We rent lifting equipment to power-line, forestry and mountain-hut contractors, who work where no road goes and a helicopter costs too much. We want a battery-electric multirotor cargo drone that folds for transport, for hirers with one day's training.

1. Carry 100 kg on a sling that may swing 30 degrees fore and aft. The load must release by remote control and by hand.
2. Weigh no more than 95 kg with batteries.
3. Hover fully loaded for 0.11 hour on no more than 29 kW.
4. Run on the pack we already stock: 68.4 V, 30 Ah, 270 A lasting, 350 A for three seconds. It measures 310 x 180 x 278 mm and weighs 14.4 kg, with a rib 20 mm wide and 8 mm proud on each 180 mm side. One person changes packs without tools.
5. Fold to within 1.2 m wide, 2.0 m long and 1.1 m high, for our trailers. Open, rotors included, stay within 3.6 x 3.6 m.
6. One person folds and opens it without tools or loose parts. It must refuse to start unless every arm is locked.
7. If one rotor stops, the crew must be able to drop the load and land under control.
8. Leave 400 mm under the hook for hands and sling. Survive an empty landing on two feet at twice its weight. A broken leg must be replaceable without dismantling the others.
9. Work outdoors from -20 to 55 °C, protected to IP54.
10. We need 80 a year. Aim for a works cost of 28,000 euros without packs, and 40,000 euros of tooling in all.

The builder is a machining and sheet-metal shop that assembles aircraft. It has no certified aluminium welder and can't lay up composites.

The designer's answer:

**Lift, power and the number of packs**

Take-off mass is 95 + 100 = 195 kg, or 1,913 N. At 68.4 V, 29 kW is 424 A. One pack gives 350 A for three seconds, so it can't hover the load. Two in parallel give 540 A lasting and 700 A briefly. A third would add 14.4 kg to an aircraft that is already short of mass.

700 A is 1.65 times the hover power, which is 1.40 times the thrust at steady voltage. Allowing for sag, I design for 1.33. The hook then sees 100 x 9.81 x 1.33 = 1,305 N and each corner lifts 636 N.

**Eight rotors on four corners**

Four single rotors could be 1.7 m across in the 3.6 m square and would hover well, but one stopped rotor loses the aircraft. Eight side by side survive that. In a ring on equal arms, with 180 mm between tips, they shrink to 0.93 m, 5.4 m² in all, and need eight folding arms.

Four coaxial pairs of stock 57 inch (1,448 mm) propellers sweep 6.6 m². Ideal power goes with one over the root of the area, so the flat eight needs 10% more. The pairs win. Ideal hover power is 20.8 kW, so the 29 kW limit asks for 72% from pack to air.

Open, the discs span 3.21 x 3.08 m, with at least 180 mm between neighbouring tips. The lower far blades pass about 38 mm from the legs, which speaks against a larger propeller on these arms.

At 90% motor and controller efficiency, each rotor takes 3.26 kW at 1,750 rpm, or 17.8 N m. The direct-drive outrunner gives 18 N m lasting and 36 N m peak. A belt or gearbox would allow a smaller motor but adds eight wearing parts to a rental machine. Each shaft runs in two sealed 6004 bearings. Each controller is rated 80 A and carries 53 A in hover.

**Folding sideways**

Arms that fold downward would put the lift on their latches: 636 N at 600 mm is 382 N m, or 5.8 kN across a joint 66 mm high. With vertical hinge pins the lift stays in the hinge, and the latch sees only sideways moments.

The bushes' centres are 33 mm apart, so each carries 382 / 0.033 = 11.6 kN, or 88 MPa on 12 x 11 mm. The 12 mm pin bends to about 460 MPa. It is of 420 stainless and must be hardened, as soft it yields at about 345 MPa. The carbon arm tube, 60 x 54 mm, sees 382,000 / 7,290 = 52 MPa.

The far stubs are 87 mm long and the near ones 160 mm, so the far arms fold inside the near ones. Far drives stand 18 mm higher than near ones, so the blades pass. Magnets hold the folded arms. Folded, the aircraft measures 1.08 x 1.76 x 0.96 m.

**A latch meant not to stay half shut**

A forked link and lever pull each open arm against a plunger on 24 disc springs. They press with 1.5 kN at 61 mm from the pin, or about 90 N m. One motor at peak while its partner coasts turns the arm with 36 N m, so the joint stays closed. The springs also take up wear without adjustment.

The lever goes past centre, and a sprung pin drops behind it. A sensor sees the plunger only when it is pressed in, and the flight controller waits for all four sensors. They don't see the sprung pin, so a lever stuck on dead centre reads shut: the catches need switches.

**A frame without welds**

The shop can't weld the frame, so I use sawn 6061 box sections, 70 mm deep with 2 mm walls, bonded and screwed to milled corners. Each corner is the same way up and down, so one part serves all four places.

Between the rails, an end beam carries 636 x (880 - 212) mm = 425 N m, about 78 MPa at its rivet holes. The highly loaded stubs, arm sockets and latches are 7075. Covers of formed ASA, foam gaskets and riveted trays close the two equipment bays.

**Packs, power box and cables**

The packs drop between acetal guides with 0.5 mm of play a side, and are guided for 178 mm. Two 8 mm index pins lock each one. They rest open, which leaves both hands for the handles.

The packs plug into blade sockets with floating contacts, on copper busbars in a gasketed, drained box. Each arm has a 180 A fuse and a pair of 25 mm² cables for 106 A in hover. A sealed connector sits in each stub. Beyond it, five smaller cables pass round the hinge through a rounded liner, and the tube takes up their spare length.

**The hook and its side pull**

A bought 150 kg release hook hangs under a milled load beam, which reaches 57 MPa at its pockets. The sling hangs 22 mm from the pivot of the hook's own 82 mm beam, so the latch holds 350 N. At a friction of 0.3 and 30 mm radius it needs 3.2 N m, and the servo gives 4. With the eye at the throat's edge, 34 mm from the pivot, it takes 4.9 N m, which only the 6 N m peak covers: the hook needs a stronger servo.

A 30 degree swing pulls 650 N fore and aft, which would bend the thin end panels. A sheet floor leads it into the bay's sides instead.

**Standing and landing hard**

On two feet at twice its weight, each foot takes about 1 kN. The legs lean 16.5 degrees, so 284 N acts across the tube, 302 mm below its brace: 86 N m, or 53 MPa in a 35 x 31 mm tube. Braces tie the legs together at 290 mm height. The arm and leg tubes have a glass outer ply, which keeps the carbon from corroding the aluminium fittings. The cross braces rely on their glue line for that; the side braces, only riveted into the leg collars, have the glass ply too.

**What 80 a year pays for**

Die-casting the corners and motor mounts would take much of the tooling budget for 320 of each a year. They are milled. Moulds go to four small parts, also 320 a year each: feet, pack handles and the two mount caps. The two covers are vacuum-formed over simple tools. Tubes, motors, propellers and most of the electrics are bought.

**Assembly and repair**

The frame goes together first, then the bay with load beam and power box, then the stubs, trays and landing gear. Finished arms are pinned and plugged on, followed by latches, covers and packs.

An arm comes off after its latch is open, with one clip, one pin and one connector with its two screws. A leg comes off, once the cover above it is removed, with four bolts and two drilled rivets.

**Check against the brief**

1. Payload and release: at 1,305 N the load beam's 57 MPa and the end beam's 78 MPa lie under the 240 MPa yield of 6061-T6. Fatigue at their holes and a snatching sling are to be worked out; the joints, and release under load and at full swing, are to be tested.
2. Mass: missed. Frame, bay and electrics 25 kg, landing gear 4, packs 29, arms 31 and rotors 12 make about 101 kg. 6 kg must come out of the milled mounts, plates and corners; what can't is a question to the buyer.
3. Hover: missed on power. The extra 6 kg raises 29 kW to about 30.3 kW. With 80% of 4,104 Wh used, that gives 0.108 hour, just short. Motor torque rises to 18.4 N m, 2% over its lasting rating. Without those 6 kg it is 29 kW, 17.8 N m and 0.113 hour, if tests prove the 72%. At 55 °C thinner air adds 7%, which makes 31 kW even then, and mountains add more: the discs must grow, on longer arms.
4. Packs: met; two are used, at 222 A each of the 270 A allowed, and they change without tools.
5. Size: met, at 1.08 x 1.76 x 0.96 m folded (limit 1.2 x 2.0 x 1.1) and 3.21 x 3.08 m open (limit 3.6 x 3.6). Folded, the blades must stay lengthwise and still need a holder.
6. Folding: met for tools and loose parts; start interlock missed until the catches have switches; hand force to be tested.
7. Stopped rotor: to be tested. Loaded, its partner needs about 37 N m, just over its 36 N m peak. The flight controller is therefore to shift a fifth of this diagonal's lift to the other, which leaves 0.8 x 37 = 30 N m. With the load dropped it needs 18.5 N m.
8. Ground: met under the shut hook, at 470 mm against 400. Its open beam leaves only 402 mm, which the legs' sag may use up, so that is to be tested; if it does, the legs must be longer. Leg change, met. The leg tubes' 53 MPa is far below the 300 MPa or more that carbon tube usually bears, but dowel holes sit at this peak: drilled tubes, feet and joints are to be tested.
9. Weather: to be tested, above all the motors, which are open to the air. They are ordered as proven to IP54. The packs at -20 °C and all cooling at 55 °C need tests too.
10. Cost: not costed; quotes must still show the 28,000 euros and the 40,000 of tooling. One corner part, sawn beams, bought tubes and only four moulds serve it.

The weak spots are mine. Thrust reserve is 1.33 at best and falls to about 1.29 at the real mass, and 1.24 at 55 °C, because I hold to two packs. The flight controller is to measure it at lift-off, reckon it down to the packs' voltage at landing and refuse loads that then leave less than gusts need, still to be tested. The 38 mm between blade and leg needs checking in gusts. If they can touch, the far arms must be longer; the square has room.

The model below has neither the lighter milled parts nor longer arms, larger discs, a stronger hook servo, catch switches or blade holders; the stopped rotor, lift-off check and blade gap, all untested, hold up its release.

design.py (build123d, millimetres) builds the pieces and their assembly, and ends with product, the parts list, where each made piece names the folder of its shop programs. Part 1 of 4:

FILE: design.py
"""Coaxial heavy-lift cargo drone, 100 kg payload, standing with its four arms folded."""

import functools
import math

from build123d import *


# Centre frame. Frame pieces are drawn from its middle; corners are the same way up and down.
DECK, DEPTH = 800, 70
KEEL, AXIS = DECK - DEPTH, DECK - DEPTH / 2
HALF_W, HALF_L = 232, 408
BEAM_W, RAIL_W, WALL = 25, 40, 2
BEAM_END, RAIL_END = 195, 246
RAIL_IN = HALF_W - RAIL_W
BEAM_SCREWS, RAIL_SCREWS, SCREW_Z = (142, 181), (200, 234), 25
BEAM_TENON, RAIL_TENON, TENON_PLAY = 63, 56, 0.8
STRIP_T, STRIP_L, STRIP_Y, STRIP_PITCH, STRIP_NOTCH = 4, 200, 125, 44, (4, 6)
STRIP_RIVETS = [(x, y) for x in (-15, 15) for y in (-62, -22, 22, 62)]

# Stubs and folds: x runs out along the arm, the pin is on the -y side, the latch on +y.
SEAM, SPLAY = (257, 400), 35
NOSE_W, STUB_W, STUB_H, BEVEL = 52, 48, 66, 10
CORNER_BEVELS = [(NOSE_W / 2, -18, 5), (-NOSE_W / 2, -32, 5)]
NOSE_SLOT, NOSE_SLOT_AT = (42, 5, 1), (-25, -10)
SPIGOT_W, SPIGOT_H, SPIGOT_L, SPIGOT_R, SPIGOT_PLAY = 38, 54, 48, 8, 0.1
STUB_TOP_SCREW, STUB_SIDE_SCREW = -24, -10
CABLE_WAY, STUB_BORE = 26, 36
CONNECTOR_AT, CONNECTOR_L, CONNECTOR_PLAY = -42, 22, 0.2  # the arm's plug and its receptacle meet here
CONNECTOR_SCREWS = (CONNECTOR_AT - CONNECTOR_L / 2, CONNECTOR_AT + CONNECTOR_L / 2)
WINDOW, WINDOW_Y, LINER_WALL, LINER_PLAY = (34, 30, 6.5), 5, 2, 0.2
NEAR_STUB, FAR_STUB, NEAR_EYELET, FAR_EYELET, EYELET_D = 160, 87, -100, -76, 5
NEAR_FOLD, FAR_FOLD = 122.5, 131
PIN_Y, PIN_D, KNUCKLE_R, KNUCKLE_H, RECESS = -32, 12, 13, 44, 17.5
BUSH_D, BUSH_L, BUSH_FLANGE, END_FLOAT, FORK_LEAD = 14, 12, 1, 0.2, 1  # ISO 3547 flanged bushes
FORK = KNUCKLE_H + 2 * BUSH_FLANGE + END_FLOAT
BLOCK_L, SLEEVE_D, SLEEVE_END, TUBE_START, ARM_RIVET = 20, 66, 100, 28, 62
ARM, ARM_D, ARM_WALL, BOND = 600, 60, 3, 0.2

# Over-centre latch. Link angles count from the stub's axis, lever angles from the link to the lever's strut.
LINK_PIVOT, LUG_BACK, LUG_FRONT = (-12, 42), (-42, 36), (0, 38)
LINK_L, LINK_R, LINK_BACK, LINK_H = 62, 7, (12, 16), 28.6
LUG_H, LATCH_PLAY, LATCH_PIN, SEAT_PLAY = 16, 0.3, 8, 0.1
STRUT, NOSE_R, HANDLE_L, HANDLE_TIP, CRANK = 28, 5, 90, 5, 12
LINK_DRAWN, LINK_SHUT, LINK_OUT, LEVER_SHUT, LEVER_OPEN = -37, 1, 85, -8, 63
NOSE = (-STRUT * math.cos(math.radians(LEVER_SHUT)), -STRUT * math.sin(math.radians(LEVER_SHUT)))
CATCH = (Pos(*LINK_PIVOT) * Rot(0, 0, LINK_SHUT) * Pos(LINK_L + NOSE[0], NOSE[1])).position
CATCH_EDGE = CATCH.Y + 7

# The open arm bears on a plunger and 24 disc springs. Shut, they press with 1.5 kN (90 N m about the hinge), and the latch lies 0.5 mm past its peak
STOP_Y, STOP_GAP, STOP_TIP, STOP_D, STOP_PLAY, STOP_HEAD, STOP_STEM, STOP_L = 29, 0.8, 1.9, 12.6, 0.1, 12, 6, 33
STACK_D, STACK_BORE, STACK_L, STACK_FREE = 12.5, 6.2, 19, 19.2
STACK_SEAT = STOP_TIP - STOP_HEAD - STACK_L
DOWEL_D, STOP_DOWEL, STOP_NECK = 3, (-6, 35), (8.6, 5.2)
OVERTRAVEL = math.degrees(STOP_GAP / (SLEEVE_D / 2 + 0.5 - PIN_Y))
SENSOR_D, SENSOR_L, SENSOR_GAP = 8, 22, 2.1  # it sees the plunger's stem only while the latch is under tension
SENSOR_X = STOP_TIP - STOP_L - SENSOR_GAP

# Index plungers: thread, its length, pin and travel, hexagon across flats and high, knob across and high
SAFETY = dict(d=8, thread=15, pin=4, hexagon=(10, 5), knob=(18, 17))
PACK_LOCK = dict(d=16, thread=26, pin=8, hexagon=(19, 8), knob=(31, 29))

# Safety catch: the shutting lever lifts a sprung pin by a ramp, and the pin drops behind it
KEEPER_X, KEEPER_W, KEEPER_FOOT, KEEPER_RIVETS, SAFETY_Y, SAFETY_Z = 81, 24, 2.5, (-6.5, 6.5), 56.5, LUG_H / 2 + 0.5
RAMP, RAMP_H, RAMP_ANGLE = (25, 39), 4, 30
RAMP_W = RAMP_H / math.tan(math.radians(RAMP_ANGLE))

# Coaxial mount: x along the arm, z along the motors.
MOUNT_L, MOUNT_H, MOUNT_IN, MOUNT_WALL, BULKHEAD = 110, 148, 72, 6, 20
MOUNT_OUT = MOUNT_IN / 2 + MOUNT_WALL
STAGGER = 9  # far drives stand this much above their tubes, near ones below, so that the blades pass in folding
BULKHEAD_Z, PINCH_Z, SLIT = (-47, 39), 29, 7
BULKHEAD_X = (MOUNT_L - BULKHEAD) / 2
PLATE_D, PLATE_T, PLATE_BOSS, PLATE_SCREW_X = 120, 6, 16, 32
PLATE_BOSS_W = MOUNT_IN - 0.3  # the clamps close the channel a little
MOTOR_Z = MOUNT_H / 2 + PLATE_T
MOTOR_PCD, MOTOR_PILOT, LEAD_Y = 64, 40, 27
CASE, CASE_T, CASE_FLOOR, FIN_H, FIN_T, FIN_PITCH, FINS, CASE_SCREW = 108, 23, 3, 9, 2.5, 9.5, 9, 46
FAIRING_L, FAIRING_H, FAIRING_WALL, FAIRING_SCREW = 40, 146, 2.5, (39, 66)

# Motor and propeller, from the motor's foot.
BELL_D, BELL_Z, SEAT_Z = 152, (17, 69), 77
STATOR_D, STATOR_Z, SLOTS, POLES = 138, (24, 54), 36, 42
SHAFT_D, BEARING_D, BEARING_W, BEARING_Z = 20, 42, 12, (8, 44)  # 6004
HUB_D, HUB_T, HUB_PCD, HUB_PILOT, HUB_PLATE_D, HUB_PLATE_T = 60, 18, 42, 11, 54, 4
# radius, leading edge, trailing edge, their heights under the hub's top, thickness, fullness
BLADE = [(14, -25, 25, -9, -9, 17, 1), (38, -24, 24, -9, -9, 17, 1), (62, -24, 24, -8, -10, 16.5, 0.9), (86, -27, 33, -6, -16, 15, 0.6),
         (110, -32, 46, -4, -28, 12.5, 0.3), (135, -35, 52, -3, -36, 10.5, 0.1), (170, -37, 52, -3, -36, 9.5, 0), (230, -39, 49, -3, -31, 8.5, 0),
         (310, -40, 44, -3, -25, 7.5, 0), (400, -40, 38, -4, -20, 6.5, 0), (490, -39, 32, -6, -18, 5.5, 0), (570, -37, 26, -9, -17, 4.5, 0),
         (630, -34, 23, -11, -17, 4, 0), (670, -28, 21, -12, -17, 3.5, 0), (700, -19, 19, -13, -16.5, 3, 0), (724, -10, 18, -13.5, -16, 2.5, 0)]

# A magnet holds each folded arm by a steel plate on its inner controller housing
MAGNET_D, MAGNET_H, MAGNET_SINK, STRIKE, STRIKE_AT, HOLDER = 20, 6, 2, (30, 40, 4), 3 * FIN_PITCH, 30

# Landing gear: the legs lean out along the diagonals.
TRAY_T = 2
LEG_TOP, LEG_TILT, LEG_D, BRACE_D, LEG_WALL = (180, 284, KEEL - TRAY_T), 16.5, 35, 25, 2
LEG_BOLTS = [(along, across) for along in (-10, 18) for across in (-27, 27)]
SOCKET_D, SOCKET_L, SOCKET_FLANGE, SOCKET_FLANGE_T, SOCKET_TOP, LEG_START = 42, 128, 76, 22, 12, 40
COLLAR_AT, COLLAR_D, COLLAR_L, BOSS_D, BOSS_L, BRACE_START = 457, 41, 54, 31, 52, 22
TEE_Y, TEE_D, TEE_L, TEE_BOSS_L, CROSS_START, TEE_RIVETS = 292, 32, 36, 42, 17, (26, 36)
GEAR_DOWEL_L, GEAR_DOWEL_HOLE, SOCKET_DOWEL, COLLAR_RIVETS = 8, 3.1, 100, (36, 46)  # bonded dowels locate the fittings on the tubes
PAD, PAD_T, SOLE_T, FOOT_D, FOOT_L, FOOT_FLOOR, FOOT_PINCH, FOOT_DRAIN = 80, 8, 3, 43, 70, 27, (-28, 61), 40
FOOT_WALL, FOOT_SLIT, FOOT_EAR, FOOT_SPACER = 3.5, 4, 12, 3  # thin lugs and a wide slit, for the mould
SIN, COS = math.sin(math.radians(LEG_TILT)), math.cos(math.radians(LEG_TILT))
LEG_L = LEG_TOP[2] / COS
BRACE_ANGLE = math.degrees(math.acos(SIN / math.sqrt(2)))
BRACE_X, BRACE_Y = (v + COLLAR_AT * SIN / math.sqrt(2) for v in LEG_TOP[:2])
BRACE_Z = LEG_TOP[2] - COLLAR_AT * COS

# Battery bay and packs.
BAY_Y, BAY_Z, SHEET, BEND_R, FLANGE = 220, 552, 2, 2, 22
PANEL_SLOTS, PANEL_SLOT_Z = (-122, -41, 41, 122), 582
PANEL_RIVET_X, PANEL_RIVETS = 179, (562, 586, 655, 722)
RAIL_RIVETS = [(y, z) for y in (-170, -60, 60, 170) for z in (745, 785)]
GROMMET_X, GROMMET_D = 173, 30
LOAD_W, LOAD_T, LOAD_SCREWS = 84, 20, (-32, 0, 32)
FLOOR_W, FLOOR_Z, FLOOR_LIP, FLOOR_WINDOW = 160, BAY_Z - SHEET, 27, 54
FLOOR_RIVETS = [(y, BAY_Z + 15) for y in (-60, -20, 20, 60)]
FLOOR_WINDOWS = [(x, y) for x in (-145, -80, 80, 145) for y in (-36, 36)]
PACK, PACK_Y, PACK_TOP = (310, 180, 278), 128, 850
PACK_Z = PACK_TOP - PACK[2]
PLUG_X, RIB_W, RIB_T, RIB_Z = 44, 20, 8, (10, 30, 170)
HANDLE_T, HANDLE_WALL, HANDLE_HALF, HANDLE_EYE, HANDLE_Z, HANDLE_SCREWS = 24, 3, 98, 5, (-44, -6, 60), [(-70, -26), (70, -26)]
GUIDE_W, GUIDE_Z, GUIDE_PLAY, GUIDE_SCREWS, LOCK_Z = 40, (600, DECK), 0.5, (620, 718), 690
GUIDE_RAMP, GUIDE_RAMP_ANGLE, GUIDE_FLARE = 20, 16, 5
GUIDED = GUIDE_Z[1] - GUIDE_RAMP - PACK_Z - RIB_Z[1]  # a pack slides this far, and is then free

# Power box, between the packs
CARRIER, CARRIER_BED, CARRIER_RIM = (374, 73, 42), 14, 2
CARRIER_ROOM, FUSE_ROOM, FUSE_ROOM_X = (357, 56), 63, 84
CARRIER_SCREWS, CARRIER_FLOOR = [(x, y) for x in (-32, 32) for y in (-20, 20)], 5
CARRIER_DRAINS, LID_T = [(-140, -7), (140, -7)], 4
LID_SCREWS = [(x, s * y) for x, y in ((-182.5, 30), (-76, 32), (0, 32), (76, 32), (182.5, 30)) for s in (1, -1)]
BAR_T, BAR_Y, BAR_EDGES, BAR_MARGIN = 4, 21, (5, 27), 9
BAR_TOP, LID_Z = PACK_Z + CARRIER_BED + BAR_T, PACK_Z + CARRIER[2]
POLE_X = 17  # a plug's plus blade lies this far outward of its middle, its minus blade inward
TAP_X, BAR_SCREW_X, FUSE_X, FUSE_Y, LUG_X, LUG_REACH = 94, 106, (118, 160), (0, BAR_Y), (130, 160), 13
LUG_T, LUG_TOP, TAG_T, STUD_D, STUD_L = 2, 19, 0.8, 8, 12
RING_T, RING_REACH, RING_TOP, TAP_FUSE = 0.75, 10, 12, dict(reach=19, d=11, h=46)
SOCKET_BASE, SOCKET_NOSE, SOCKET_H, PLUG_BLADE, PLUG_FLOAT = (76, 38), (70, 28), 50, (24, 8, 22), 1.5

# Cargo hook, from its mounting face: (y, z) of the load beam's pivot and tip and of the latch's pivot
HOOK_SCREWS, HOOK_PLATE = [(x, y) for x in (-30, 30) for y in (-46, 46)], 6
HOOK_PIVOT, HOOK_TIP, HOOK_LATCH, HOOK_TIP_R, HOOK_T = (22, -64), (-60, -66), (-60, -40), 4, 12
HOOK_RELEASE, HOOK_FALL = 25, 75

# Covers, from the deck: outlines of their right halves, and the lean of each side.
COVER_T, COVER_H, COVER_R, GASKET_T, RIM_Z, SPACER, SEAL_WASHER = 2.3, 7.3, 5.5, 3, 2, 5, 0.8
COVER = [(230, 228), (230, 340), (187, 403)]
COVER_SCREW = (219, 305)
COVER_POST, COVER_POST_D, COVER_POST_PAD, INSERT_D, INSERT_L = (80, 300), 11, 16, 5, 8
STEP = dict(half=[(133, 236), (135, 323), (95, 372)], leans=(5, 24, 24, 24), top=30)
HUMP = dict(half=[(68, 234), (72, 262), (37, 377)], leans=(4, 28, 26, 24), top=50)
RIDGE = dict(half=[(190, 238), (190, 252)], leans=(8, 20, 24), top=17)
CROWN = dict(half=[(143, 236), (143, 335), (106, 385)], leans=(5, 24, 24, 24), top=26)
DISH = dict(half=[(100, 256), (100, 294), (67, 340)], leans=(-30, -30, -30, -30), top=26)
DISH_Z = 19
POST, POST_D, POST_TOP_D, POST_H = (192, 260), 50, 34, 74

# Equipment on the trays
PILOT_Y, DAMPERS, DAMPER_H = 340, [(x, y) for x in (-44, 44) for y in (-24, 24)], 15
RADIO_AT, SUPPLY_AT, CONVERTER_AT, RADAR_AT, UNIT_SCREW = (0, 272), (-80, 250), (0, 262), (0, 438), 22
AERIAL_AT, AERIAL_L, AERIAL_STUD, TRAY_DRAINS = (70, 266), 80, 12, [(-110, 372), (110, 372)]
BOARD, BOARD_CORNER, BOARD_AT, BOARD_Z = (120, 76, 1.6), 3, (0, 338), KEEL + 6
BOARD_HOLES = [(x, y) for x in (-55, 55) for y in (-33, 33)]
BOARD_PLUGS = {"J1": (0, 31), "J2": (0, -31), "J3": (33, 31), "J4": (-33, 31), "J5": (33, -31), "J6": (-33, -31), "J7": (53, 16), "J8": (53, 0), "J9": (53, -15), "J10": (-53, 0)}
TRAY_HOLE, TRAY_HOLE_D = (86, 352), 25
TRAY_RIVETS = (-90, 0, 90)

# Cables: 25 mm2, 10 mm2, phase leads, leads of several cores, single wires. An arm's five lie in a ring about its loom's middle
POWER_D, BRANCH_D, PHASE_D, SIGNAL_D, LEAD_D, WIRE_D = 10, 7, 5, 5, 4, 2.5
LOOM_Y, LOOM_R, LOOM_TIE, TWIST, TWIST_TURNS = 2, 6.5, 112, (135, 475), 2

PITCH = {3: 0.5, 4: 0.7, 5: 0.8, 6: 1.0, 8: 1.0, 16: 1.5}  # M8 and M16 are fine threads
CLEAR = {3: 3.4, 4: 4.5, 5: 5.5, 6: 6.6}
RIVET_HOLE, SMALL_RIVET_HOLE, DRAIN = 4.9, 3.3, 3
CUT, UP = Mode.SUBTRACT, (Align.CENTER, Align.CENTER, Align.MIN)
SIDES = (1, -1)
X, Y, Z = Vector(1, 0, 0), Vector(0, 1, 0), Vector(0, 0, 1)
HERE, TURNED, FLIPPED = Location(), Rot(0, 0, 180), Rot(180, 0, 0)
QUARTERS = {"near right": FLIPPED, "near left": TURNED, "far right": HERE, "far left": Rot(0, 180, 0)}
SIDE_VIEW = Plane(origin=(0, 0, 0), x_dir=X, z_dir=-Y)


# Features.

def outline(corners):
    """A polygon through (x, y) or (x, y, corner radius)."""
    points = [c[:2] for c in corners]
    if sum(a[0] * b[1] - a[1] * b[0] for a, b in zip(points, points[1:] + points[:1])) < 0:
        points.reverse()
    with BuildSketch() as sketch:
        Polygon(*points, align=None)
        for x, y, radius in (c for c in corners if len(c) > 2):
            fillet(sketch.vertices().sort_by_distance((x, y, 0))[0], radius)
    return sketch.sketch


def hull(*circles):
    """The outline round circles (x, y, radius), given anticlockwise; radius 0 is a corner."""
    touches = []
    for (x0, y0, r0), (x1, y1, r1) in zip(circles, circles[1:] + circles[:1]):
        out = math.atan2(y1 - y0, x1 - x0) - math.acos((r0 - r1) / math.hypot(x1 - x0, y1 - y0))
        touches += [(x + r * math.cos(out), y + r * math.sin(out)) for x, y, r in ((x0, y0, r0), (x1, y1, r1))]
    with BuildSketch() as sketch:
        with BuildLine():
            for k, (_, _, radius) in enumerate(circles):
                start, end = Vector(touches[2 * k]), Vector(touches[2 * k + 1])
                Line(start, end)
                if radius:
                    TangentArc(start, touches[2 * k - 1], tangent=start - end)
        make_face()
    return sketch.sketch


def oblong(w, h, radius=0, at=(0, 0)):
    return Pos(*at) * outline([(sx * w / 2, sy * h / 2, radius)[:3 if radius else 2] for sx, sy in ((1, 1), (-1, 1), (-1, -1), (1, -1))])


def disc(d):
    with BuildSketch() as sketch:
        Circle(d / 2)
    return sketch.sketch


def slot(length, width, at=(0, 0), angle=0):
    reach = (length - width) / 2
    return Pos(*at) * Rot(0, 0, angle) * hull((-reach, 0, width / 2), (reach, 0, width / 2))


def eased(sketch, near, radius):
    """The sketch with its corner next to a point rounded."""
    face = sketch.face()
    return face.fillet_2d(radius, [face.vertices().sort_by_distance((*near, 0))[0]])


def both_sides(half):
    return half + [(-c[0], *c[1:]) for c in reversed(half)]


def prism(sketch, start, end, plane=Plane.XY, mode=Mode.ADD):
    extrude(plane.offset(start) * sketch, amount=end - start, dir=plane.z_dir, mode=mode)


def drafted(sketch, start, end, degrees, plane=Plane.XY, mode=Mode.ADD):
    """A prism that widens by a draft angle on its way from start to end."""
    for face in (plane.offset(start) * sketch).faces():
        extrude(face, amount=abs(end - start), dir=plane.z_dir * math.copysign(1, end - start), taper=-degrees, mode=mode)


def turned(points, mode=Mode.ADD):
    """Revolves (radius, z) about z."""
    revolve(SIDE_VIEW * outline(points), Axis.Z, mode=mode)


def rod(points, way, d, length, mode=Mode.ADD):
    with Locations(*[Plane(p, z_dir=way) for p in points]):
        Cylinder(d / 2, length, align=UP, mode=mode)


def bore(points, way, d, depth, lead_in=0):
    rod(points, way, d, depth, CUT)
    if lead_in:
        with Locations(*[Plane(p, z_dir=way) for p in points]):
            Cone(d / 2 + lead_in, d / 2, lead_in, align=UP, mode=CUT)


def tap(points, way, size, depth):
    """A blind thread, drilled three pitches deeper."""
    bore(points, way, size, depth)
    bore(points, way, size - PITCH[size], depth + 3 * PITCH[size])


def bevels(plane, runs, height):
    """45 degree bevels along the top and bottom edges (y, from x, to x), running out round."""
    for y, x0, x1 in runs:
        for side in SIDES:
            low, high = side * (height / 2 - BEVEL), side * height / 2
            prism(outline([(y, low), (y + BEVEL, high), (y - BEVEL, high)]), x0, x1, Plane(plane.origin, x_dir=plane.y_dir, z_dir=plane.x_dir), CUT)
            with Locations(*[Plane(plane.from_local_coords((x, y, low)), x_dir=plane.x_dir, z_dir=side * Z) for x in (x0, x1)]):
                Cone(0, BEVEL, BEVEL, align=UP, mode=CUT)


def circle_of(diameter, count, first=45):
    return [(diameter / 2 * math.cos(a), diameter / 2 * math.sin(a)) for a in (math.radians(first + 360 * k / count) for k in range(count))]


def hexagon(across_flats):
    return outline(circle_of(across_flats / math.cos(math.pi / 6), 6, 0))


SEAM_PLANE = Plane.XY.rotated((0, 0, SPLAY)).shift_origin((*SEAM, 0))
LEG_BOLT_PLACES = [(LEG_TOP[0] + (along + across) / math.sqrt(2), LEG_TOP[1] + (along - across) / math.sqrt(2)) for along, across in LEG_BOLTS]


def on_seam(x, y, z=0):
    return SEAM_PLANE.from_local_coords((x, y, z))


# Centre frame.

def make_end_beam():
    with BuildPart() as beam:
        prism(oblong(BEAM_W, DEPTH, WALL) - oblong(BEAM_W - 2 * WALL, DEPTH - 2 * WALL), -BEAM_END, BEAM_END, Plane.YZ)
        bore([(s * x, BEAM_W / 2, t * SCREW_Z) for x in BEAM_SCREWS for s in SIDES for t in SIDES], -Y, CLEAR[5], WALL)
        bore([(x, 0, -DEPTH / 2) for x in TRAY_RIVETS], Z, RIVET_HOLE, WALL)
    return beam.part


def make_side_rail():
    with BuildPart() as rail:
        prism(oblong(RAIL_W, DEPTH, WALL) - oblong(RAIL_W - 2 * WALL, DEPTH - 2 * WALL), -RAIL_END, RAIL_END, SIDE_VIEW)
        bore([(RAIL_W / 2, s * y, t * SCREW_Z) for y in RAIL_SCREWS for s in SIDES for t in SIDES], -X, CLEAR[5], WALL)
        bore([(-RAIL_W / 2, y, z - AXIS) for y, z in RAIL_RIVETS], X, RIVET_HOLE, WALL)
        bore([(x, s * STRIP_Y + y, DEPTH / 2) for x, y in STRIP_RIVETS for s in SIDES], -Z, SMALL_RIVET_HOLE, WALL)
    return rail.part


def make_corner():
    half, nose, slope = DEPTH / 2, NOSE_W / 2, math.tan(math.radians(SPLAY))
    front, rear = on_seam(0, nose), on_seam(0, -nose)
    tenon_h, beam_t, rail_t = DEPTH - 2 * WALL - TENON_PLAY, BEAM_W - 2 * WALL - TENON_PLAY, RAIL_W - 2 * WALL - TENON_PLAY
    rail_mid = HALF_W - WALL - rail_t / 2
    inward, across = -SEAM_PLANE.x_dir, SEAM_PLANE.y_dir
    with BuildPart() as corner:
        prism(outline([(HALF_W, RAIL_END), (HALF_W, rear.Y - (rear.X - HALF_W) * slope, 7), (rear.X, rear.Y), (front.X, front.Y),
                       (front.X - (front.Y - HALF_L) / slope, HALF_L, 7), (BEAM_END, HALF_L), (BEAM_END, HALF_L - BEAM_W), (216, 354, 7),
                       (134, 297, 8), (185, RAIL_END)]), -half, half)
        bevels(SEAM_PLANE, CORNER_BEVELS, DEPTH)
        # Tenons for beam and rail, bonded with epoxy; the screws draw the outer walls up to them
        prism(oblong(beam_t, tenon_h, 2, (HALF_L - WALL - beam_t / 2, 0)), BEAM_END - BEAM_TENON, BEAM_END, Plane.YZ)
        prism(oblong(rail_t, tenon_h, 2, (rail_mid, 0)), -RAIL_END, RAIL_TENON - RAIL_END, SIDE_VIEW)
        prism(oblong(24, 36, 9, (rail_mid, 0)), 8 - RAIL_END, RAIL_TENON - RAIL_END, SIDE_VIEW, CUT)
        tap([(x, HALF_L - WALL, s * SCREW_Z) for x in BEAM_SCREWS for s in SIDES], -Y, 5, 12)
        tap([(HALF_W - WALL, y, s * SCREW_Z) for y in RAIL_SCREWS for s in SIDES], -X, 5, 12)
        # Socket for the stub, and the cable way behind it
        prism(oblong(SPIGOT_W + SPIGOT_PLAY, SPIGOT_H + SPIGOT_PLAY, SPIGOT_R + 0.5), 0, SPIGOT_L + 1, Plane(on_seam(0, 0), x_dir=across, z_dir=inward), CUT)
        bore([on_seam(0, 0)], inward, CABLE_WAY, 70)
        for side in SIDES:
            bore([on_seam(STUB_TOP_SCREW, 0, side * half)], -side * Z, CLEAR[6], 10)
            bore([on_seam(STUB_SIDE_SCREW, side * nose)], -side * across, CLEAR[5], 10)
            bore([(*p, side * half) for p in LEG_BOLT_PLACES], -side * Z, 11, 6.5)
            tap([(*COVER_SCREW, side * half)], -side * Z, 4, 10)
            prism(slot(*NOSE_SLOT[:2], NOSE_SLOT_AT), side * (half - NOSE_SLOT[2]), side * half, SEAM_PLANE, CUT)
        # Leg bolts and lightening
        bore([(*p, half) for p in LEG_BOLT_PLACES], -Z, CLEAR[6], DEPTH)
        bore([(LEG_TOP[0] + 3, LEG_TOP[1] + 3, half)], -Z, 38, DEPTH)
        bore([(213, 328, half)], -Z, 24, DEPTH)
    return corner.part


def stub_bevels(length):
    return [(STUB_W / 2, -length - 5, -30), (-STUB_W / 2, -length - 5, -56)]


def stub(length, eyelet):
    """A stub with the fixed half of its fold; the origin is the middle of its mouth."""
    half, side = STUB_H / 2, STUB_W / 2
    tip = hull((-48, -side + 1, 0), (0, PIN_Y, KNUCKLE_R), (KNUCKLE_R, 14, 0), (0, side, 0))
    with BuildPart() as part:
        plan = oblong(length, STUB_W, at=(-length / 2, 0)) + tip
        prism(eased(plan, (-45, -side), 20), -half, half)
        lug = oblong(length, STUB_W, at=(-length / 2, 0)) + hull((LUG_BACK[0], side - 2, 0), (0, side - 2, 0), (*LUG_FRONT, 0), (*LINK_PIVOT, 8), (*LUG_BACK, 0))
        prism(eased(lug, (LUG_BACK[0], side), 8.5), -LUG_H / 2, LUG_H / 2)
        bevels(Plane.XY, stub_bevels(length), STUB_H)
        jaw = [(0, FORK / 2), (KNUCKLE_R - FORK_LEAD, FORK / 2), (KNUCKLE_R, FORK / 2 + FORK_LEAD)]
        prism(outline(jaw + [(x, -z) for x, z in reversed(jaw)]), -60, 60, SIDE_VIEW, CUT)
        prism(oblong(60, FORK, 6.5, (-40, 0)), -RECESS, 0, Plane.YZ, CUT)
        for s in SIDES:
            for y in (-10, 3):
                prism(slot(19, 7, (-1, y)), s * (half - 10), s * half, mode=CUT)
            bore([(0, PIN_Y, s * half)], -s * Z, PIN_D, half, lead_in=0.5)
        bore([(*LINK_PIVOT, LUG_H / 2)], -Z, LATCH_PIN, LUG_H)
        bore([(eyelet, side, 0)], -Y, EYELET_D + 0.1, side)
        # The stop plunger goes in from the mouth and is kept by a dowel; the sensor is screwed in behind it
        bore([(0, STOP_Y, 0)], -X, STOP_D + STOP_PLAY, -STACK_SEAT)
        bore([(0, STOP_Y, 0)], -X, SENSOR_D, SENSOR_L - SENSOR_X)
        bore([(*STOP_DOWEL, LUG_H / 2)], -Z, DOWEL_D, LUG_H)
        # Spigot and cable way
        prism(oblong(SPIGOT_W, SPIGOT_H, SPIGOT_R + 0.5), -length - SPIGOT_L, -length, Plane.YZ)
        bore([(0, 0, 0)], -X, STUB_BORE, length - 6)
        bore([(-length - SPIGOT_L, 0, 0)], X, CABLE_WAY, SPIGOT_L + 10)
        for s in SIDES:
            bore([(STUB_TOP_SCREW - length, 0, s * SPIGOT_H / 2)], -s * Z, 6, SPIGOT_H / 2)
            bore([(STUB_SIDE_SCREW - length, s * SPIGOT_W / 2, 0)], -s * Y, 5, SPIGOT_W / 2)
            bore([(x, 0, s * half) for x in CONNECTOR_SCREWS], -s * Z, CLEAR[4], half)
    return part.part


def make_near_stub():
    return stub(NEAR_STUB, NEAR_EYELET)


def make_far_stub():
    return stub(FAR_STUB, FAR_EYELET)


def make_rail_strip():
    with BuildPart() as strip:
        prism(oblong(RAIL_W, STRIP_L - 2 * STRIP_NOTCH[1], 2) + oblong(RAIL_W - 2 * STRIP_NOTCH[0], STRIP_L, 2), 0, STRIP_T)
        bore([(0, s * STRIP_PITCH, 0) for s in SIDES], Z, 25, STRIP_T)
        for k in (-2, 0, 2):
            prism(slot(18, 12, (0, k * STRIP_PITCH)), 0, STRIP_T, mode=CUT)
        bore([(x, y, 0) for x, y in STRIP_RIVETS], Z, SMALL_RIVET_HOLE, STRIP_T)
    return strip.part


# Battery bay.

def bent(*path):
    """The section of a sheet bent square at each inner point of its outer line, turning left."""
    points = [Vector(p) for p in path]
    lefts = [Z.cross((b - a).normalized()) * SHEET for a, b in zip(points, points[1:])]
    inner = [points[0] + lefts[0], *(p + a + b for p, a, b in zip(points[1:], lefts, lefts[1:])), points[-1] + lefts[-1]]
    line = lambda pts, radius: [(p.X, p.Y, radius)[:3 if 0 < k < len(pts) - 1 else 2] for k, p in enumerate(pts)]
    return outline(line(points, BEND_R + SHEET) + line(inner, BEND_R)[::-1])


SIDE_WINDOWS = [(0, 650, 170, 120), (-178, 650, 36, 120), (178, 650, 36, 120)]
SIDE_FLANGE_TOP, LOCK_HOLE = 738, PACK_LOCK["d"] + 0.5


def make_bay_side():
    lip = RAIL_IN - FLANGE
    with BuildPart() as side:
        prism(bent((lip, -BAY_Y), (RAIL_IN, -BAY_Y), (RAIL_IN, BAY_Y), (lip, BAY_Y)), BAY_Z, SIDE_FLANGE_TOP)
        prism(oblong(SHEET, 2 * (BAY_Y - 8), at=(RAIL_IN - SHEET / 2, 0)), SIDE_FLANGE_TOP, DECK)
        for y, z, w, h in SIDE_WINDOWS:
            prism(oblong(w, h, 15, (y, z)), lip, RAIL_IN, Plane.YZ, CUT)
        bore([(RAIL_IN, y, z) for y, z in RAIL_RIVETS + FLOOR_RIVETS], -X, RIVET_HOLE, SHEET)
        bore([(RAIL_IN, s * PACK_Y, LOCK_Z) for s in SIDES], -X, LOCK_HOLE, SHEET)
        bore([(RAIL_IN, s * PACK_Y, z) for s in SIDES for z in GUIDE_SCREWS], -X, CLEAR[6], SHEET)
        bore([(PANEL_RIVET_X, -BAY_Y, z) for z in PANEL_RIVETS], Y, RIVET_HOLE, 2 * BAY_Y)
    return side.part


PANEL_W, PANEL_LIP, PANEL_SLOT = 2 * RAIL_IN - 1, 18, (53, 14)


def make_bay_panel():
    with BuildPart() as panel:
        prism(bent((BAY_Y + PANEL_LIP, DECK), (BAY_Y, DECK), (BAY_Y, BAY_Z)), -PANEL_W / 2, PANEL_W / 2, Plane.YZ)
        for x in PANEL_SLOTS:
            prism(slot(*PANEL_SLOT, (x, PANEL_SLOT_Z)), -BAY_Y - SHEET, -BAY_Y, SIDE_VIEW, CUT)
        bore([(s * PANEL_RIVET_X, BAY_Y, z) for s in SIDES for z in PANEL_RIVETS], Y, RIVET_HOLE, SHEET)
        bore([(x, BAY_Y, BAY_Z + LOAD_T / 2) for x in LOAD_SCREWS], Y, CLEAR[6], SHEET)
        bore([(s * GROMMET_X, BAY_Y, AXIS) for s in SIDES], Y, GROMMET_D, SHEET)
    return panel.part


def make_load_beam():
    with BuildPart() as beam:
        prism(oblong(LOAD_W, 2 * BAY_Y), 0, LOAD_T)
        for s in SIDES:
            for x in (-19, 19):
                prism(oblong(30, 132, 8, (x, s * 130)), 0, LOAD_T - 4, mode=CUT)
            tap([(x, s * BAY_Y, LOAD_T / 2) for x in LOAD_SCREWS], -s * Y, 6, 16)
        tap([(x, y, 0) for x, y in HOOK_SCREWS], Z, 6, 14)
        tap([(*p, LOAD_T) for p in CARRIER_SCREWS], -Z, 5, 10)
    return beam.part


def make_bay_floor():
    """A shear plate: it leads the sling's fore-and-aft pull from the load beam into the bay's sides."""
    edge, top = RAIL_IN - SHEET, FLOOR_Z + FLOOR_LIP
    with BuildPart() as floor:
        prism(bent((-edge, top), (-edge, FLOOR_Z), (edge, FLOOR_Z), (edge, top)), -FLOOR_W / 2, FLOOR_W / 2, SIDE_VIEW)
        bore([(*p, FLOOR_Z) for p in HOOK_SCREWS], Z, CLEAR[6], SHEET)
        bore([(*p, FLOOR_Z) for p in FLOOR_WINDOWS], Z, FLOOR_WINDOW, SHEET)
        bore([(-edge, y, z) for y, z in FLOOR_RIVETS], X, RIVET_HOLE, 2 * edge)
    return floor.part


GUIDE_T, GUIDE_H = RAIL_IN - SHEET - PACK[0] / 2 - GUIDE_PLAY, GUIDE_Z[1] - GUIDE_Z[0]
GUIDE_MOUTH = Plane(Pos(0, GUIDE_H - GUIDE_RAMP, GUIDE_T) * Rot(-GUIDE_RAMP_ANGLE, 0, 0))


def make_pack_guide():
    """Its mouth is ramped on the face, on the groove's floor and on both flanks, so a pack finds it from 5 mm aside."""
    groove, floor, foot = RIB_W / 2 + GUIDE_PLAY, GUIDE_T - RIB_T, GUIDE_Z[0]
    with BuildPart() as guide:
        prism(oblong(GUIDE_W, GUIDE_H, 3, (0, GUIDE_H / 2)), 0, GUIDE_T)
        prism(oblong(2 * groove, GUIDE_H, at=(0, GUIDE_H / 2)), floor, GUIDE_T, mode=CUT)
        split(bisect_by=GUIDE_MOUTH, keep=Keep.BOTTOM)
        prism(outline(both_sides([(groove, -5), (groove, 3), (groove + GUIDE_FLARE, GUIDE_RAMP), (groove + GUIDE_FLARE, GUIDE_RAMP + 5)])), -RIB_T, 0, GUIDE_MOUTH, CUT)
        prism(oblong(26, 40, 8, (0, (GUIDE_SCREWS[0] + LOCK_Z) / 2 - 3 - foot)), 0, floor - 5, mode=CUT)
        prism(oblong(GUIDE_W, 28, at=(0, AXIS - foot)), 0, floor - 3.5, mode=CUT)  # keeps the cables out of the pack's way
        tap([(0, z - foot, 0) for z in GUIDE_SCREWS], Z, 6, 16)
        bore([(0, LOCK_Z - foot, 0)], Z, PACK_LOCK["d"], floor)
    return guide.part


def arch(inset):
    """The handle's outline and its finger opening, each moved that far into the material."""
    foot, spring, top = HANDLE_Z
    with BuildSketch() as sketch:
        with BuildLine():
            Polyline((-HANDLE_HALF, spring), (-HANDLE_HALF, foot), (HANDLE_HALF, foot), (HANDLE_HALF, spring))
            ThreePointArc((HANDLE_HALF, spring), (0, top), (-HANDLE_HALF, spring))
        make_face()
        fillet(sketch.vertices(), 6)
    with BuildSketch() as opening:
        with BuildLine():
            Line((20 - HANDLE_HALF, -2), (HANDLE_HALF - 20, -2))
            ThreePointArc((HANDLE_HALF - 20, -2), (0, top - 14), (20 - HANDLE_HALF, -2))
        make_face()
        fillet(opening.vertices(), 5)
    return [offset(shape.sketch, move) if move else shape.sketch for shape, move in ((sketch, -inset), (opening, inset))]


def handle_body(inset):
    outer, opening = arch(inset)
    with BuildPart() as body:
        drafted(outer, inset, HANDLE_T, 1)
        drafted(opening, inset, HANDLE_T, -1, mode=CUT)
    return body.part


def make_pack_handle(drilled=True):
    """A channel, open away from the pack, with an eye in each end."""
    with BuildPart() as handle:
        add(handle_body(0))
        add(handle_body(HANDLE_WALL), mode=CUT)
        for x in (-45, 0, 45):
            drafted(oblong(2, -HANDLE_Z[0] - 5, at=(x, HANDLE_Z[0] / 2 - 1)), HANDLE_WALL, 14, -0.6)
        bore([(*p, 0) for p in HANDLE_SCREWS], Z, CLEAR[6], HANDLE_WALL)
        for s in SIDES if drilled else ():
            bore([(s * (HANDLE_HALF + 1), HANDLE_SCREWS[0][1], HANDLE_T / 2)], -s * X, HANDLE_EYE, 2 * HANDLE_WALL)
    return handle.part


def pole_places(pole):
    """Where the blades of one pole stand; the second pack is turned half round."""
    return [s * (PLUG_X + pole * POLE_X) for s in SIDES]


def bar_bolts(pole):
    """Where a bar has clinch nuts: under its tap, and under the arms' fuses (plus) or lugs (minus)."""
    ends = [(FUSE_X[0], y) for y in FUSE_Y] if pole > 0 else [(x, -BAR_Y) for x in LUG_X]
    return both_sides([(TAP_X, pole * BAR_Y), *ends])


STUDS = both_sides([(FUSE_X[1], y) for y in FUSE_Y])
LUGS = STUDS + both_sides([(x, -BAR_Y) for x in LUG_X])
GASKET_SEAT = (CARRIER[0] - 2 * CARRIER_RIM, CARRIER[1] - 2 * CARRIER_RIM, 4.5)


def make_busbar_carrier():
    """The tub of the power box. Its rim stops the lid when the gasket is squeezed by a third."""
    (length, width, height), end = CARRIER, CARRIER_ROOM[0] / 2
    ledge = height - CARRIER_RIM
    room = oblong(*CARRIER_ROOM, 6.5) + [oblong(end - FUSE_ROOM_X, FUSE_ROOM, 6.5, (s * (end + FUSE_ROOM_X) / 2, 0)) for s in SIDES]
    with BuildPart() as carrier:
        prism(oblong(length, width, 6.5), 0, height)
        prism(oblong(*GASKET_SEAT), ledge, height, mode=CUT)
        prism(room, CARRIER_BED + BAR_T, height, mode=CUT)
        for s in SIDES:
            x, y = s * (FUSE_X[1] - BAR_MARGIN), -BAR_MARGIN - 1
            room -= outline([(x, y), (s * length, y), (s * length, width), (x, width)])
            room = eased(eased(room, (s * end, y), 6.5), (x, FUSE_ROOM / 2), 6.5)
        prism(room, CARRIER_BED, height, mode=CUT)
        bore([(x, y, CARRIER_BED) for pole in SIDES for x, y in bar_bolts(pole) + [(x, 0) for x in pole_places(pole)]], -Z, 13, CARRIER_BED - 4)
        bore([(*p, CARRIER_BED + BAR_T) for p in STUDS], -Z, STUD_D, STUD_L)
        tap([(s * BAR_SCREW_X, t * BAR_Y, CARRIER_BED) for s in SIDES for t in SIDES], -Z, 4, 9.5)
        tap([(*p, ledge) for p in LID_SCREWS], -Z, 4, 12)
        bore([(*p, CARRIER_BED) for p in CARRIER_SCREWS], -Z, CLEAR[5], CARRIER_BED)
        bore([(*p, CARRIER_BED) for p in CARRIER_SCREWS], -Z, 11, CARRIER_BED - CARRIER_FLOOR)
        bore([(*p, 0) for p in CARRIER_DRAINS], Z, DRAIN, CARRIER_BED)
    return carrier.part


def busbar(pole):
    """A bar on one side, with a tongue under each blade of its pole and a notch round the other bar's tongues."""
    (inner, outer), notch = BAR_EDGES, 2 * (BAR_Y - BAR_MARGIN)
    start, end = TAP_X - 6, max(x for x, _ in bar_bolts(pole)) + BAR_MARGIN
    with BuildPart() as bar:
        prism(oblong(2 * TAP_X, outer - inner, at=(0, pole * (inner + outer) / 2)), 0, BAR_T)
        for s, mine, other in zip(SIDES, pole_places(pole), pole_places(-pole)):
            prism(oblong(32, notch, 4, (other, 0)) if pole > 0 else oblong(64, notch, 4, (other + s * 16, 0)), 0, BAR_T, mode=CUT)
            prism(oblong(24, 24, 3, (mine, pole * 4)), 0, BAR_T)
            prism(oblong(end - start, 2 * BAR_MARGIN, 3, (s * (start + end) / 2, pole * BAR_Y)), 0, BAR_T)
            if pole > 0:
                prism(oblong(2 * BAR_MARGIN, BAR_Y + 2 * BAR_MARGIN, 3, (s * FUSE_X[0], BAR_Y / 2)), 0, BAR_T)
        bore([(x, 0, 0) for x in pole_places(pole)], Z, CLEAR[6], BAR_T)
        bore([(*p, 0) for p in bar_bolts(pole)], Z, 8.7, BAR_T)  # for M6 self-clinching nuts
        bore([(s * BAR_SCREW_X, pole * BAR_Y, 0) for s in SIDES], Z, CLEAR[4], BAR_T)
    return bar.part


def make_plus_busbar():
    return busbar(1)


def make_minus_busbar():
    return busbar(-1)


def box_top(edge, thick, play):
    """A sheet over the power box, with that much play round the sockets, tap fuses and cables that pass it."""
    with BuildPart() as top:
        prism(oblong(*edge), 0, thick)
        for s in SIDES:
            prism(oblong(SOCKET_NOSE[0] + play, SOCKET_NOSE[1] + play, 4, (s * PLUG_X, 0)), 0, thick, mode=CUT)
            bore([(s * TAP_X, BAR_Y - TAP_FUSE["reach"], 0)], Z, TAP_FUSE["d"] + play, thick)
            bore([(s * TAP_X, RING_REACH - BAR_Y, 0)], Z, WIRE_D + play, thick)
        bore([(x + math.copysign(LUG_REACH, x), y, 0) for x, y in LUGS], Z, POWER_D + play, thick)
        bore([(*p, 0) for p in LID_SCREWS], Z, 4 + play / 2, thick)
    return top.part


def make_power_box_lid():
    return box_top((*CARRIER[:2], 6.5), LID_T, 1)


def make_power_box_gasket():
    return box_top(GASKET_SEAT, GASKET_T, 0)


# Trays and covers.

def tray(holes, tongue=()):
    with BuildPart() as part:
        prism(outline(both_sides([(HALF_W - 2, BAY_Y + SHEET + 0.4, 3), (HALF_W - 2, 352, 6), (BEAM_END, HALF_L - 2, 6), *tongue])), 0, TRAY_T)
        bore([(x, HALF_L - BEAM_W / 2, 0) for x in TRAY_RIVETS], Z, RIVET_HOLE, TRAY_T)
        for d, points in [(CLEAR[6], both_sides(LEG_BOLT_PLACES) + [AERIAL_AT]), (CLEAR[4], both_sides([COVER_POST])), (DRAIN, TRAY_DRAINS), *holes]:
            bore([(*p, 0) for p in points], Z, d, TRAY_T)
    return part.part


def pair_at(at):
    return [(at[0] + s * UNIT_SCREW, at[1]) for s in SIDES]


def make_near_tray():
    return tray([(CLEAR[4], [(x, PILOT_Y + y) for x, y in DAMPERS]), (CLEAR[3], pair_at(RADIO_AT) + pair_at(SUPPLY_AT))])


def make_far_tray():
    """Its tongue carries the radar beyond the end beam, where the beam of 28 x 18 degrees clears the landing gear."""
    holes = [(4.2, [(BOARD_AT[0] + x, BOARD_AT[1] + y) for x, y in BOARD_HOLES]), (CLEAR[3], pair_at(CONVERTER_AT) + pair_at(RADAR_AT)), (TRAY_HOLE_D, [TRAY_HOLE])]
    return tray(holes, [(50, HALF_L - 2, 10), (32, RADAR_AT[1] + 26, 6)])


def shifted(half, moves):
    """The outline with each side moved out by its own amount; moves run from the rear side round to the front."""
    points, moves = [Vector(p) for p in both_sides(half)], [*moves[1:], *moves[-2:0:-1], moves[0]]
    normals = [(b - a).normalized().cross(Z) for a, b in zip(points, points[1:] + points[:1])]
    out = []
    for k, p in enumerate(points):
        (m, a), (n, b) = (normals[k - 1], moves[k - 1]), (normals[k], moves[k])
        det = m.X * n.Y - m.Y * n.X
        out.append((p.X + (a * n.Y - b * m.Y) / det, p.Y + (b * m.X - a * n.X) / det))
    return out


def mound(half, leans, top, bottom, inset, lift=0):
    """A faceted rise with rounded edges; inset gives the same rise that far inside."""
    with BuildPart() as part:
        levels = (bottom, top - inset + lift)
        moves = lambda z: [(top - z) * math.tan(math.radians(a)) - inset / math.cos(math.radians(a)) for a in leans]
        loft([Pos(0, 0, z) * outline(shifted(half, moves(z))) for z in levels], ruled=True)
        fillet([e for e in part.edges() if e.center().Z > bottom + 0.1], COVER_R - inset)
    return part.part


def cover_body(near, inset, bottom):
    """What a cover encloses: its outside at inset 0, the forming tool at one wall."""
    with BuildPart() as body:
        add(mound(COVER, (8, 8, 8, 8), COVER_H, -10, inset))
        for rise in (STEP, HUMP, RIDGE) if near else (CROWN,):
            add(mound(**rise, bottom=-2, inset=inset))
        if near:
            flare = (POST_D - POST_TOP_D) / 2 / (POST_H - COVER_H)
            with BuildPart(mode=Mode.PRIVATE) as post:
                turned([(0, 0), (POST_D / 2 + flare * COVER_H - inset, 0), (POST_TOP_D / 2 + flare * inset - inset, POST_H - inset, COVER_R - inset), (0, POST_H - inset)])
            with Locations(*[(s * POST[0], POST[1]) for s in SIDES]):
                add(post.part)
        else:
            dish = mound(DISH["half"], (30, 30, 30, 30), -DISH_Z, -DISH["top"] - 12, -inset)
            add(mirror(dish, Plane.XY, mode=Mode.PRIVATE), mode=CUT)
            fillet(body.faces().sort_by(Axis.Z)[-1].inner_wires()[0].edges(), COVER_R - inset)
        split(bisect_by=Plane.XY.offset(bottom), keep=Keep.TOP)
    return body.part


def cover(near):
    with BuildPart() as shell:
        add(cover_body(near, 0, RIM_Z))
        add(cover_body(near, COVER_T, 0), mode=CUT)
        bore([(s * COVER_SCREW[0], COVER_SCREW[1], COVER_H + 1) for s in SIDES], -Z, 5, COVER_T + 2)
    return shell.part


def make_near_cover():
    return cover(True)


def make_far_cover():
    return cover(False)


def cover_post(roof):
    """Bonded under a cover's roof and screwed to the tray, it draws the cover's middle down on the gasket."""
    r, pad, top = COVER_POST_D / 2, COVER_POST_PAD / 2, DEPTH + roof - COVER_T
    with BuildPart() as post:
        turned([(INSERT_D / 2, 0), (r, 0), (r, top - 12), (pad, top - 2), (pad, top), (0, top), (0, INSERT_L + 3), (INSERT_D / 2, INSERT_L + 3)])
    return post.part


def make_near_cover_post():
    return cover_post(STEP["top"])


def make_far_cover_post():
    return cover_post(DISH_Z)


GASKET_EDGES = (2, -5)


def make_cover_gasket():
    """Closed-cell foam, which the cover's rim squeezes by a third."""
    with BuildPart() as gasket:
        for move, mode in zip(GASKET_EDGES, (Mode.ADD, CUT)):
            prism(outline([(*p, 6 + move) for p in shifted(COVER, [move] * 4)]), 0, GASKET_T, mode=mode)
    return gasket.part


def make_hub_board():
    with BuildPart() as board:
        prism(oblong(*BOARD[:2], BOARD_CORNER), 0, BOARD[2])
        bore([(*p, 0) for p in BOARD_HOLES], Z, 3.2, BOARD[2])
    return board.part


# Arms.

def make_arm_socket():
    half, flank = KNUCKLE_H / 2, SLEEVE_D / 2 + 0.5
    with BuildPart() as socket:
        plan = oblong(BLOCK_L - STOP_GAP, flank - PIN_Y, at=((BLOCK_L + STOP_GAP) / 2, (flank + PIN_Y) / 2)) + hull((0, PIN_Y, KNUCKLE_R), (BLOCK_L, PIN_Y - 6, 0), (BLOCK_L, PIN_Y + 2, 0))
        prism(eased(plan, (STOP_GAP, PIN_Y + KNUCKLE_R), 6.5), -half, half)
        prism(outline([(2, 29), (BLOCK_L, 29), (BLOCK_L, CATCH.Y), (BLOCK_L - 1.5, CATCH_EDGE), (2, CATCH_EDGE, 3)]), -LUG_H / 2, LUG_H / 2)
        bore([(CATCH.X + SEAT_PLAY, CATCH.Y, LUG_H / 2)], -Z, 2 * (NOSE_R + SEAT_PLAY), LUG_H)  # seat for the lever's nose
        rod([(BLOCK_L, 0, 0)], X, SLEEVE_D, SLEEVE_END - BLOCK_L)
        bore([(SLEEVE_END, 0, 0)], -X, ARM_D + BOND, SLEEVE_END - TUBE_START, lead_in=0.5)
        prism(oblong(*WINDOW, (WINDOW_Y, 0)), 0, TUBE_START, Plane.YZ, CUT)
        for s in SIDES:
            bore([(0, PIN_Y, s * half)], -s * Z, BUSH_D, half, lead_in=0.5)
        bore([(ARM_RIVET, 0, -SLEEVE_D / 2)], Z, RIVET_HOLE, SLEEVE_D)
        bore([(KEEPER_X + x, 0, 0) for x in KEEPER_RIVETS], Y, SMALL_RIVET_HOLE, SLEEVE_D / 2)
    return socket.part


PIN_PLAY, PIN_RELIEF = 0.04, (1.5, 0.25)


def pin(d, grip, head, groove, clip):
    """A headed pin for an E-clip, with a relief for the grinding wheel; the origin is under the head."""
    r, end, (wide, deep) = (d - PIN_PLAY) / 2, -grip - clip - 0.05 - d / 4, PIN_RELIEF
    with BuildPart() as part:
        turned([(0, 1.5), (head / 2 - 0.5, 1.5), (head / 2, 1), (head / 2, 0), (r - deep, 0), (r - deep, -wide), (r, -wide), (r, -grip), (groove / 2, -grip),
                (groove / 2, -grip - clip - 0.05), (r, -grip - clip - 0.05), (r, end + 0.5), (r - 0.5, end), (0, end)])
    return part.part


HINGE_PIN = dict(d=PIN_D, grip=STUB_H + 0.2, head=16, groove=9, clip=1.1)  # groove for a DIN 6799 clip 9
LINK_PIN = dict(d=LATCH_PIN, grip=LINK_H + 0.2, head=11, groove=6, clip=0.7)  # groove for a DIN 6799 clip 6


def make_hinge_pin():
    return pin(**HINGE_PIN)


def make_latch_pin():
    return pin(**LINK_PIN)

def make_latch_link():
    inner, outer = LINK_BACK
    gap = LUG_H / 2 + LATCH_PLAY
    with BuildPart() as link:
        prism(hull((0, 0, LINK_R), (LINK_L, 0, LINK_R), (LINK_L - 10, outer, 0), (6, outer, 0)), -LINK_H / 2, LINK_H / 2)
        prism(oblong(2 * LINK_L, 40, at=(LINK_L / 2, inner - 20)), -gap, gap, mode=CUT)
        for x in (24, 38):
            for s in SIDES:
                prism(slot(13, 6, (x, 2.5), 90), s * gap, s * LINK_H / 2, mode=CUT)
        bore([(x, 0, LINK_H / 2) for x in (0, LINK_L)], -Z, LATCH_PIN, LINK_H)
    return link.part


HANDLE_PLANE = Plane.XY.rotated((0, 0, CRANK))


def make_latch_lever():
    """As it lies shut in its link, with its heel on the link's back. The cranked handle leaves 18 to 26 mm for the fingers."""
    heel, tip, half = LINK_BACK[0] - 0.05, HANDLE_TIP / 2, LUG_H / 2
    plan = hull((*NOSE, NOSE_R), (0, 0, LINK_R)) + hull((-24, 3, 0), (0, 0, LINK_R), (-13, heel - 2, 2)) + HANDLE_PLANE * hull((0, 0, LINK_R), (HANDLE_L - tip, tip - LINK_R, tip))
    with BuildPart() as lever:
        prism(eased(eased(plan, (1, LINK_R), 8), (-18, 8), 6.5), -half, half)
        bore([(0, 0, half)], -Z, LATCH_PIN, LUG_H)
        for s in SIDES:  # ramps for the safety catch
            section = outline([(-LINK_R, s * (half - RAMP_H)), (RAMP_W - LINK_R, s * half), (-LINK_R, s * half)])
            prism(section, *RAMP, Plane((0, 0, 0), x_dir=HANDLE_PLANE.y_dir, z_dir=HANDLE_PLANE.x_dir), CUT)
            with Locations(*[Plane(HANDLE_PLANE.from_local_coords((x, -LINK_R, s * half)), x_dir=s * Z, z_dir=HANDLE_PLANE.y_dir) for x in RAMP]):
                Cone(RAMP_H, 0, RAMP_W, align=UP, mode=CUT)
    return lever.part


def make_lever_keeper():
    """A saddle on the arm's sleeve, whose ear carries the safety catch over the shut lever."""
    foot, end, top = SLEEVE_D / 2 + KEEPER_FOOT, SAFETY_Y + 8, SAFETY_Z + SAFETY["thread"]
    with BuildPart() as keeper:
        section = outline([(26, -9), (foot, -9, 1.5), (foot, SAFETY_Z, 4.2), (end, SAFETY_Z, 1.5), (end, top, 1.5), (26, top, 1.5)])
        prism(section - disc(SLEEVE_D), -KEEPER_W / 2, KEEPER_W / 2, Plane.YZ)
        bore([(0, SAFETY_Y, top)], -Z, SAFETY["d"], SAFETY["thread"])
        bore([(x, foot, 0) for x in KEEPER_RIVETS], -Y, SMALL_RIVET_HOLE, 2 * KEEPER_FOOT)
    return keeper.part


NECK_END = STOP_DOWEL[0] - DOWEL_D / 2 - STOP_TIP


def make_stop_plunger():
    """The origin is on its face; the dowel lies in its neck, and its stem guides the disc springs."""
    r, stem, neck, start = STOP_D / 2, STOP_STEM / 2, STOP_NECK[0] / 2, NECK_END + STOP_NECK[1]
    with BuildPart() as plunger:
        turned([(0, 0), (r - 0.5, 0), (r, -0.5), (r, start), (neck, start), (neck, NECK_END), (r, NECK_END), (r, -STOP_HEAD), (stem, -STOP_HEAD),
                (stem, 0.3 - STOP_L), (stem - 0.3, -STOP_L), (0, -STOP_L)])
    return plunger.part


ARM_RIVET_GRIP = (SLEEVE_D - ARM_D) / 2 + ARM_WALL + 0.3


def make_loom_guide():
    """Lines the socket's window with a rounded mouth, and keeps the sliding loom off the rivets' tails."""
    section = lambda inset: oblong(WINDOW[0] - 2 * inset, WINDOW[1] - 2 * inset, WINDOW[2] - inset, (WINDOW_Y, 0))
    with BuildPart() as guide:
        prism(section(LINER_PLAY), STOP_GAP, SLEEVE_END, Plane.YZ)
        rod([(TUBE_START, 0, 0)], X, ARM_D - 2 * ARM_WALL - 1, LINER_WALL)
        prism(section(LINER_PLAY + LINER_WALL), 0, SLEEVE_END, Plane.YZ, CUT)
        ends = guide.faces().sort_by(Axis.X)
        fillet([e for end in (ends[0], ends[-1]) for e in end.inner_wires()[0].edges()], 0.8 * LINER_WALL)
    return guide.part


def make_arm_strike():
    with BuildPart() as strike:
        prism(oblong(*STRIKE[:2], 4), 0, STRIKE[2])
    return strike.part


def folded(stub_length, fold):
    """The plane of a folded arm at the far right corner, x along its tube."""
    return SEAM_PLANE.location * Pos(stub_length, PIN_Y, 0) * Rot(0, 0, -fold) * Pos(0, -PIN_Y, 0)


def holder_on(host, arm):
    """Where a magnet's holder stands along its host's x, and the floor under the magnet, as seen from there."""
    seat = host.inverse() * arm * Plane((ARM - STRIKE_AT, -MOUNT_OUT - CASE_T - FIN_H - STRIKE[2] - MAGNET_H, 0), x_dir=X, z_dir=Y).location
    along = Pos(seat.position.X, 0, 0)
    return host * along, Plane(along.inverse() * seat)


REST_AT, REST_SEAT = holder_on(Plane((HALF_W, 0, 0), x_dir=-Y, z_dir=X).location, folded(FAR_STUB, FAR_FOLD))
SADDLE_AT, SADDLE_SEAT = holder_on(folded(FAR_STUB, FAR_FOLD) * Rot(-90, 0, 0), FLIPPED * folded(NEAR_STUB, NEAR_FOLD))


def magnet_recess(seat):
    split(bisect_by=seat.offset(MAGNET_SINK), keep=Keep.BOTTOM)
    bore([seat.origin], seat.z_dir, MAGNET_D + BOND, MAGNET_SINK)


def make_arm_rest():
    """A wedge on the side rail, for the far arm's magnet."""
    with BuildPart() as rest:
        prism(oblong(HOLDER, HOLDER, 3), 0, 10)
        magnet_recess(REST_SEAT)
    return rest.part


def make_arm_saddle():
    """It sits on the far arm's tube, for the near arm's magnet."""
    with BuildPart() as saddle:
        prism(oblong(HOLDER, 18, at=(0, ARM_D / 2 + 6)) - disc(ARM_D), -HOLDER / 2, HOLDER / 2, Plane.YZ)
        magnet_recess(SADDLE_SEAT)
    return saddle.part


# Drives.

def make_coaxial_mount():
    low, high = BULKHEAD_Z
    with BuildPart() as mount:
        Box(MOUNT_L, 2 * MOUNT_OUT, MOUNT_H)
        for z0, z1 in ((high, MOUNT_H / 2), (-MOUNT_H / 2, low)):
            prism(oblong(MOUNT_L, MOUNT_IN), z0, z1, mode=CUT)
        prism(oblong(MOUNT_L - 2 * BULKHEAD, MOUNT_IN, 11), low, high, mode=CUT)
        prism(oblong(56, 92, 9), -MOUNT_OUT, MOUNT_OUT, SIDE_VIEW, CUT)
        # Two split clamps and a peg screw hold the tube
        bore([(-MOUNT_L / 2, 0, -STAGGER)], X, ARM_D, MOUNT_L)
        prism(oblong(SLIT, high, at=(0, high / 2)), -MOUNT_L / 2, MOUNT_L / 2, Plane.YZ, CUT)
        pinch = [(s * BULKHEAD_X, MOUNT_OUT, PINCH_Z) for s in SIDES]
        bore(pinch, -Y, 11, 22)
        bore(pinch, -Y, CLEAR[6], MOUNT_OUT)
        tap([(x, -SLIT / 2, z) for x, _, z in pinch], -Y, 6, 16)
        bore([(BULKHEAD_X, 0, low)], Z, 5, 12)
        for s in SIDES:
            bore([(t * PLATE_SCREW_X, s * MOUNT_OUT, u * (MOUNT_H - PLATE_BOSS) / 2) for t in SIDES for u in SIDES], -s * Y, CLEAR[5], MOUNT_WALL)
            bore([(t * CASE_SCREW, s * MOUNT_OUT, CASE_SCREW) for t in SIDES], -s * Y, 4, MOUNT_WALL)
            tap([(t * CASE_SCREW, s * MOUNT_OUT, 4 - CASE_SCREW) for t in SIDES], -s * Y, 4, 9)
            tap([(s * MOUNT_L / 2, t * FAIRING_SCREW[0], u * FAIRING_SCREW[1]) for t in SIDES for u in SIDES], -s * X, 3, 7)
    return mount.part


def make_motor_plate():
    with BuildPart() as plate:
        rod([(0, 0, -PLATE_T)], Z, PLATE_D, PLATE_T)
        prism(oblong(84, PLATE_BOSS_W, 6), -PLATE_T - PLATE_BOSS, -PLATE_T)
        bore([(0, 0, 0)], -Z, MOTOR_PILOT, PLATE_T + PLATE_BOSS, lead_in=0.5)
        prism(slot(26, 9, (0, LEAD_Y)), -PLATE_T - PLATE_BOSS, 0, mode=CUT)
        screws = [(*p, -PLATE_T - PLATE_BOSS) for p in circle_of(MOTOR_PCD, 4)]
        bore(screws, Z, CLEAR[6], PLATE_T + PLATE_BOSS)
        bore(screws, Z, 11, PLATE_BOSS - 2)
        for s in SIDES:
            tap([(t * PLATE_SCREW_X, s * PLATE_BOSS_W / 2, -PLATE_T - PLATE_BOSS / 2) for t in SIDES], -s * Y, 5, 11)
    return plate.part


CASE_HOLES = [(s * CASE_SCREW, y) for s in SIDES for y in (CASE_SCREW, 4 - CASE_SCREW)]
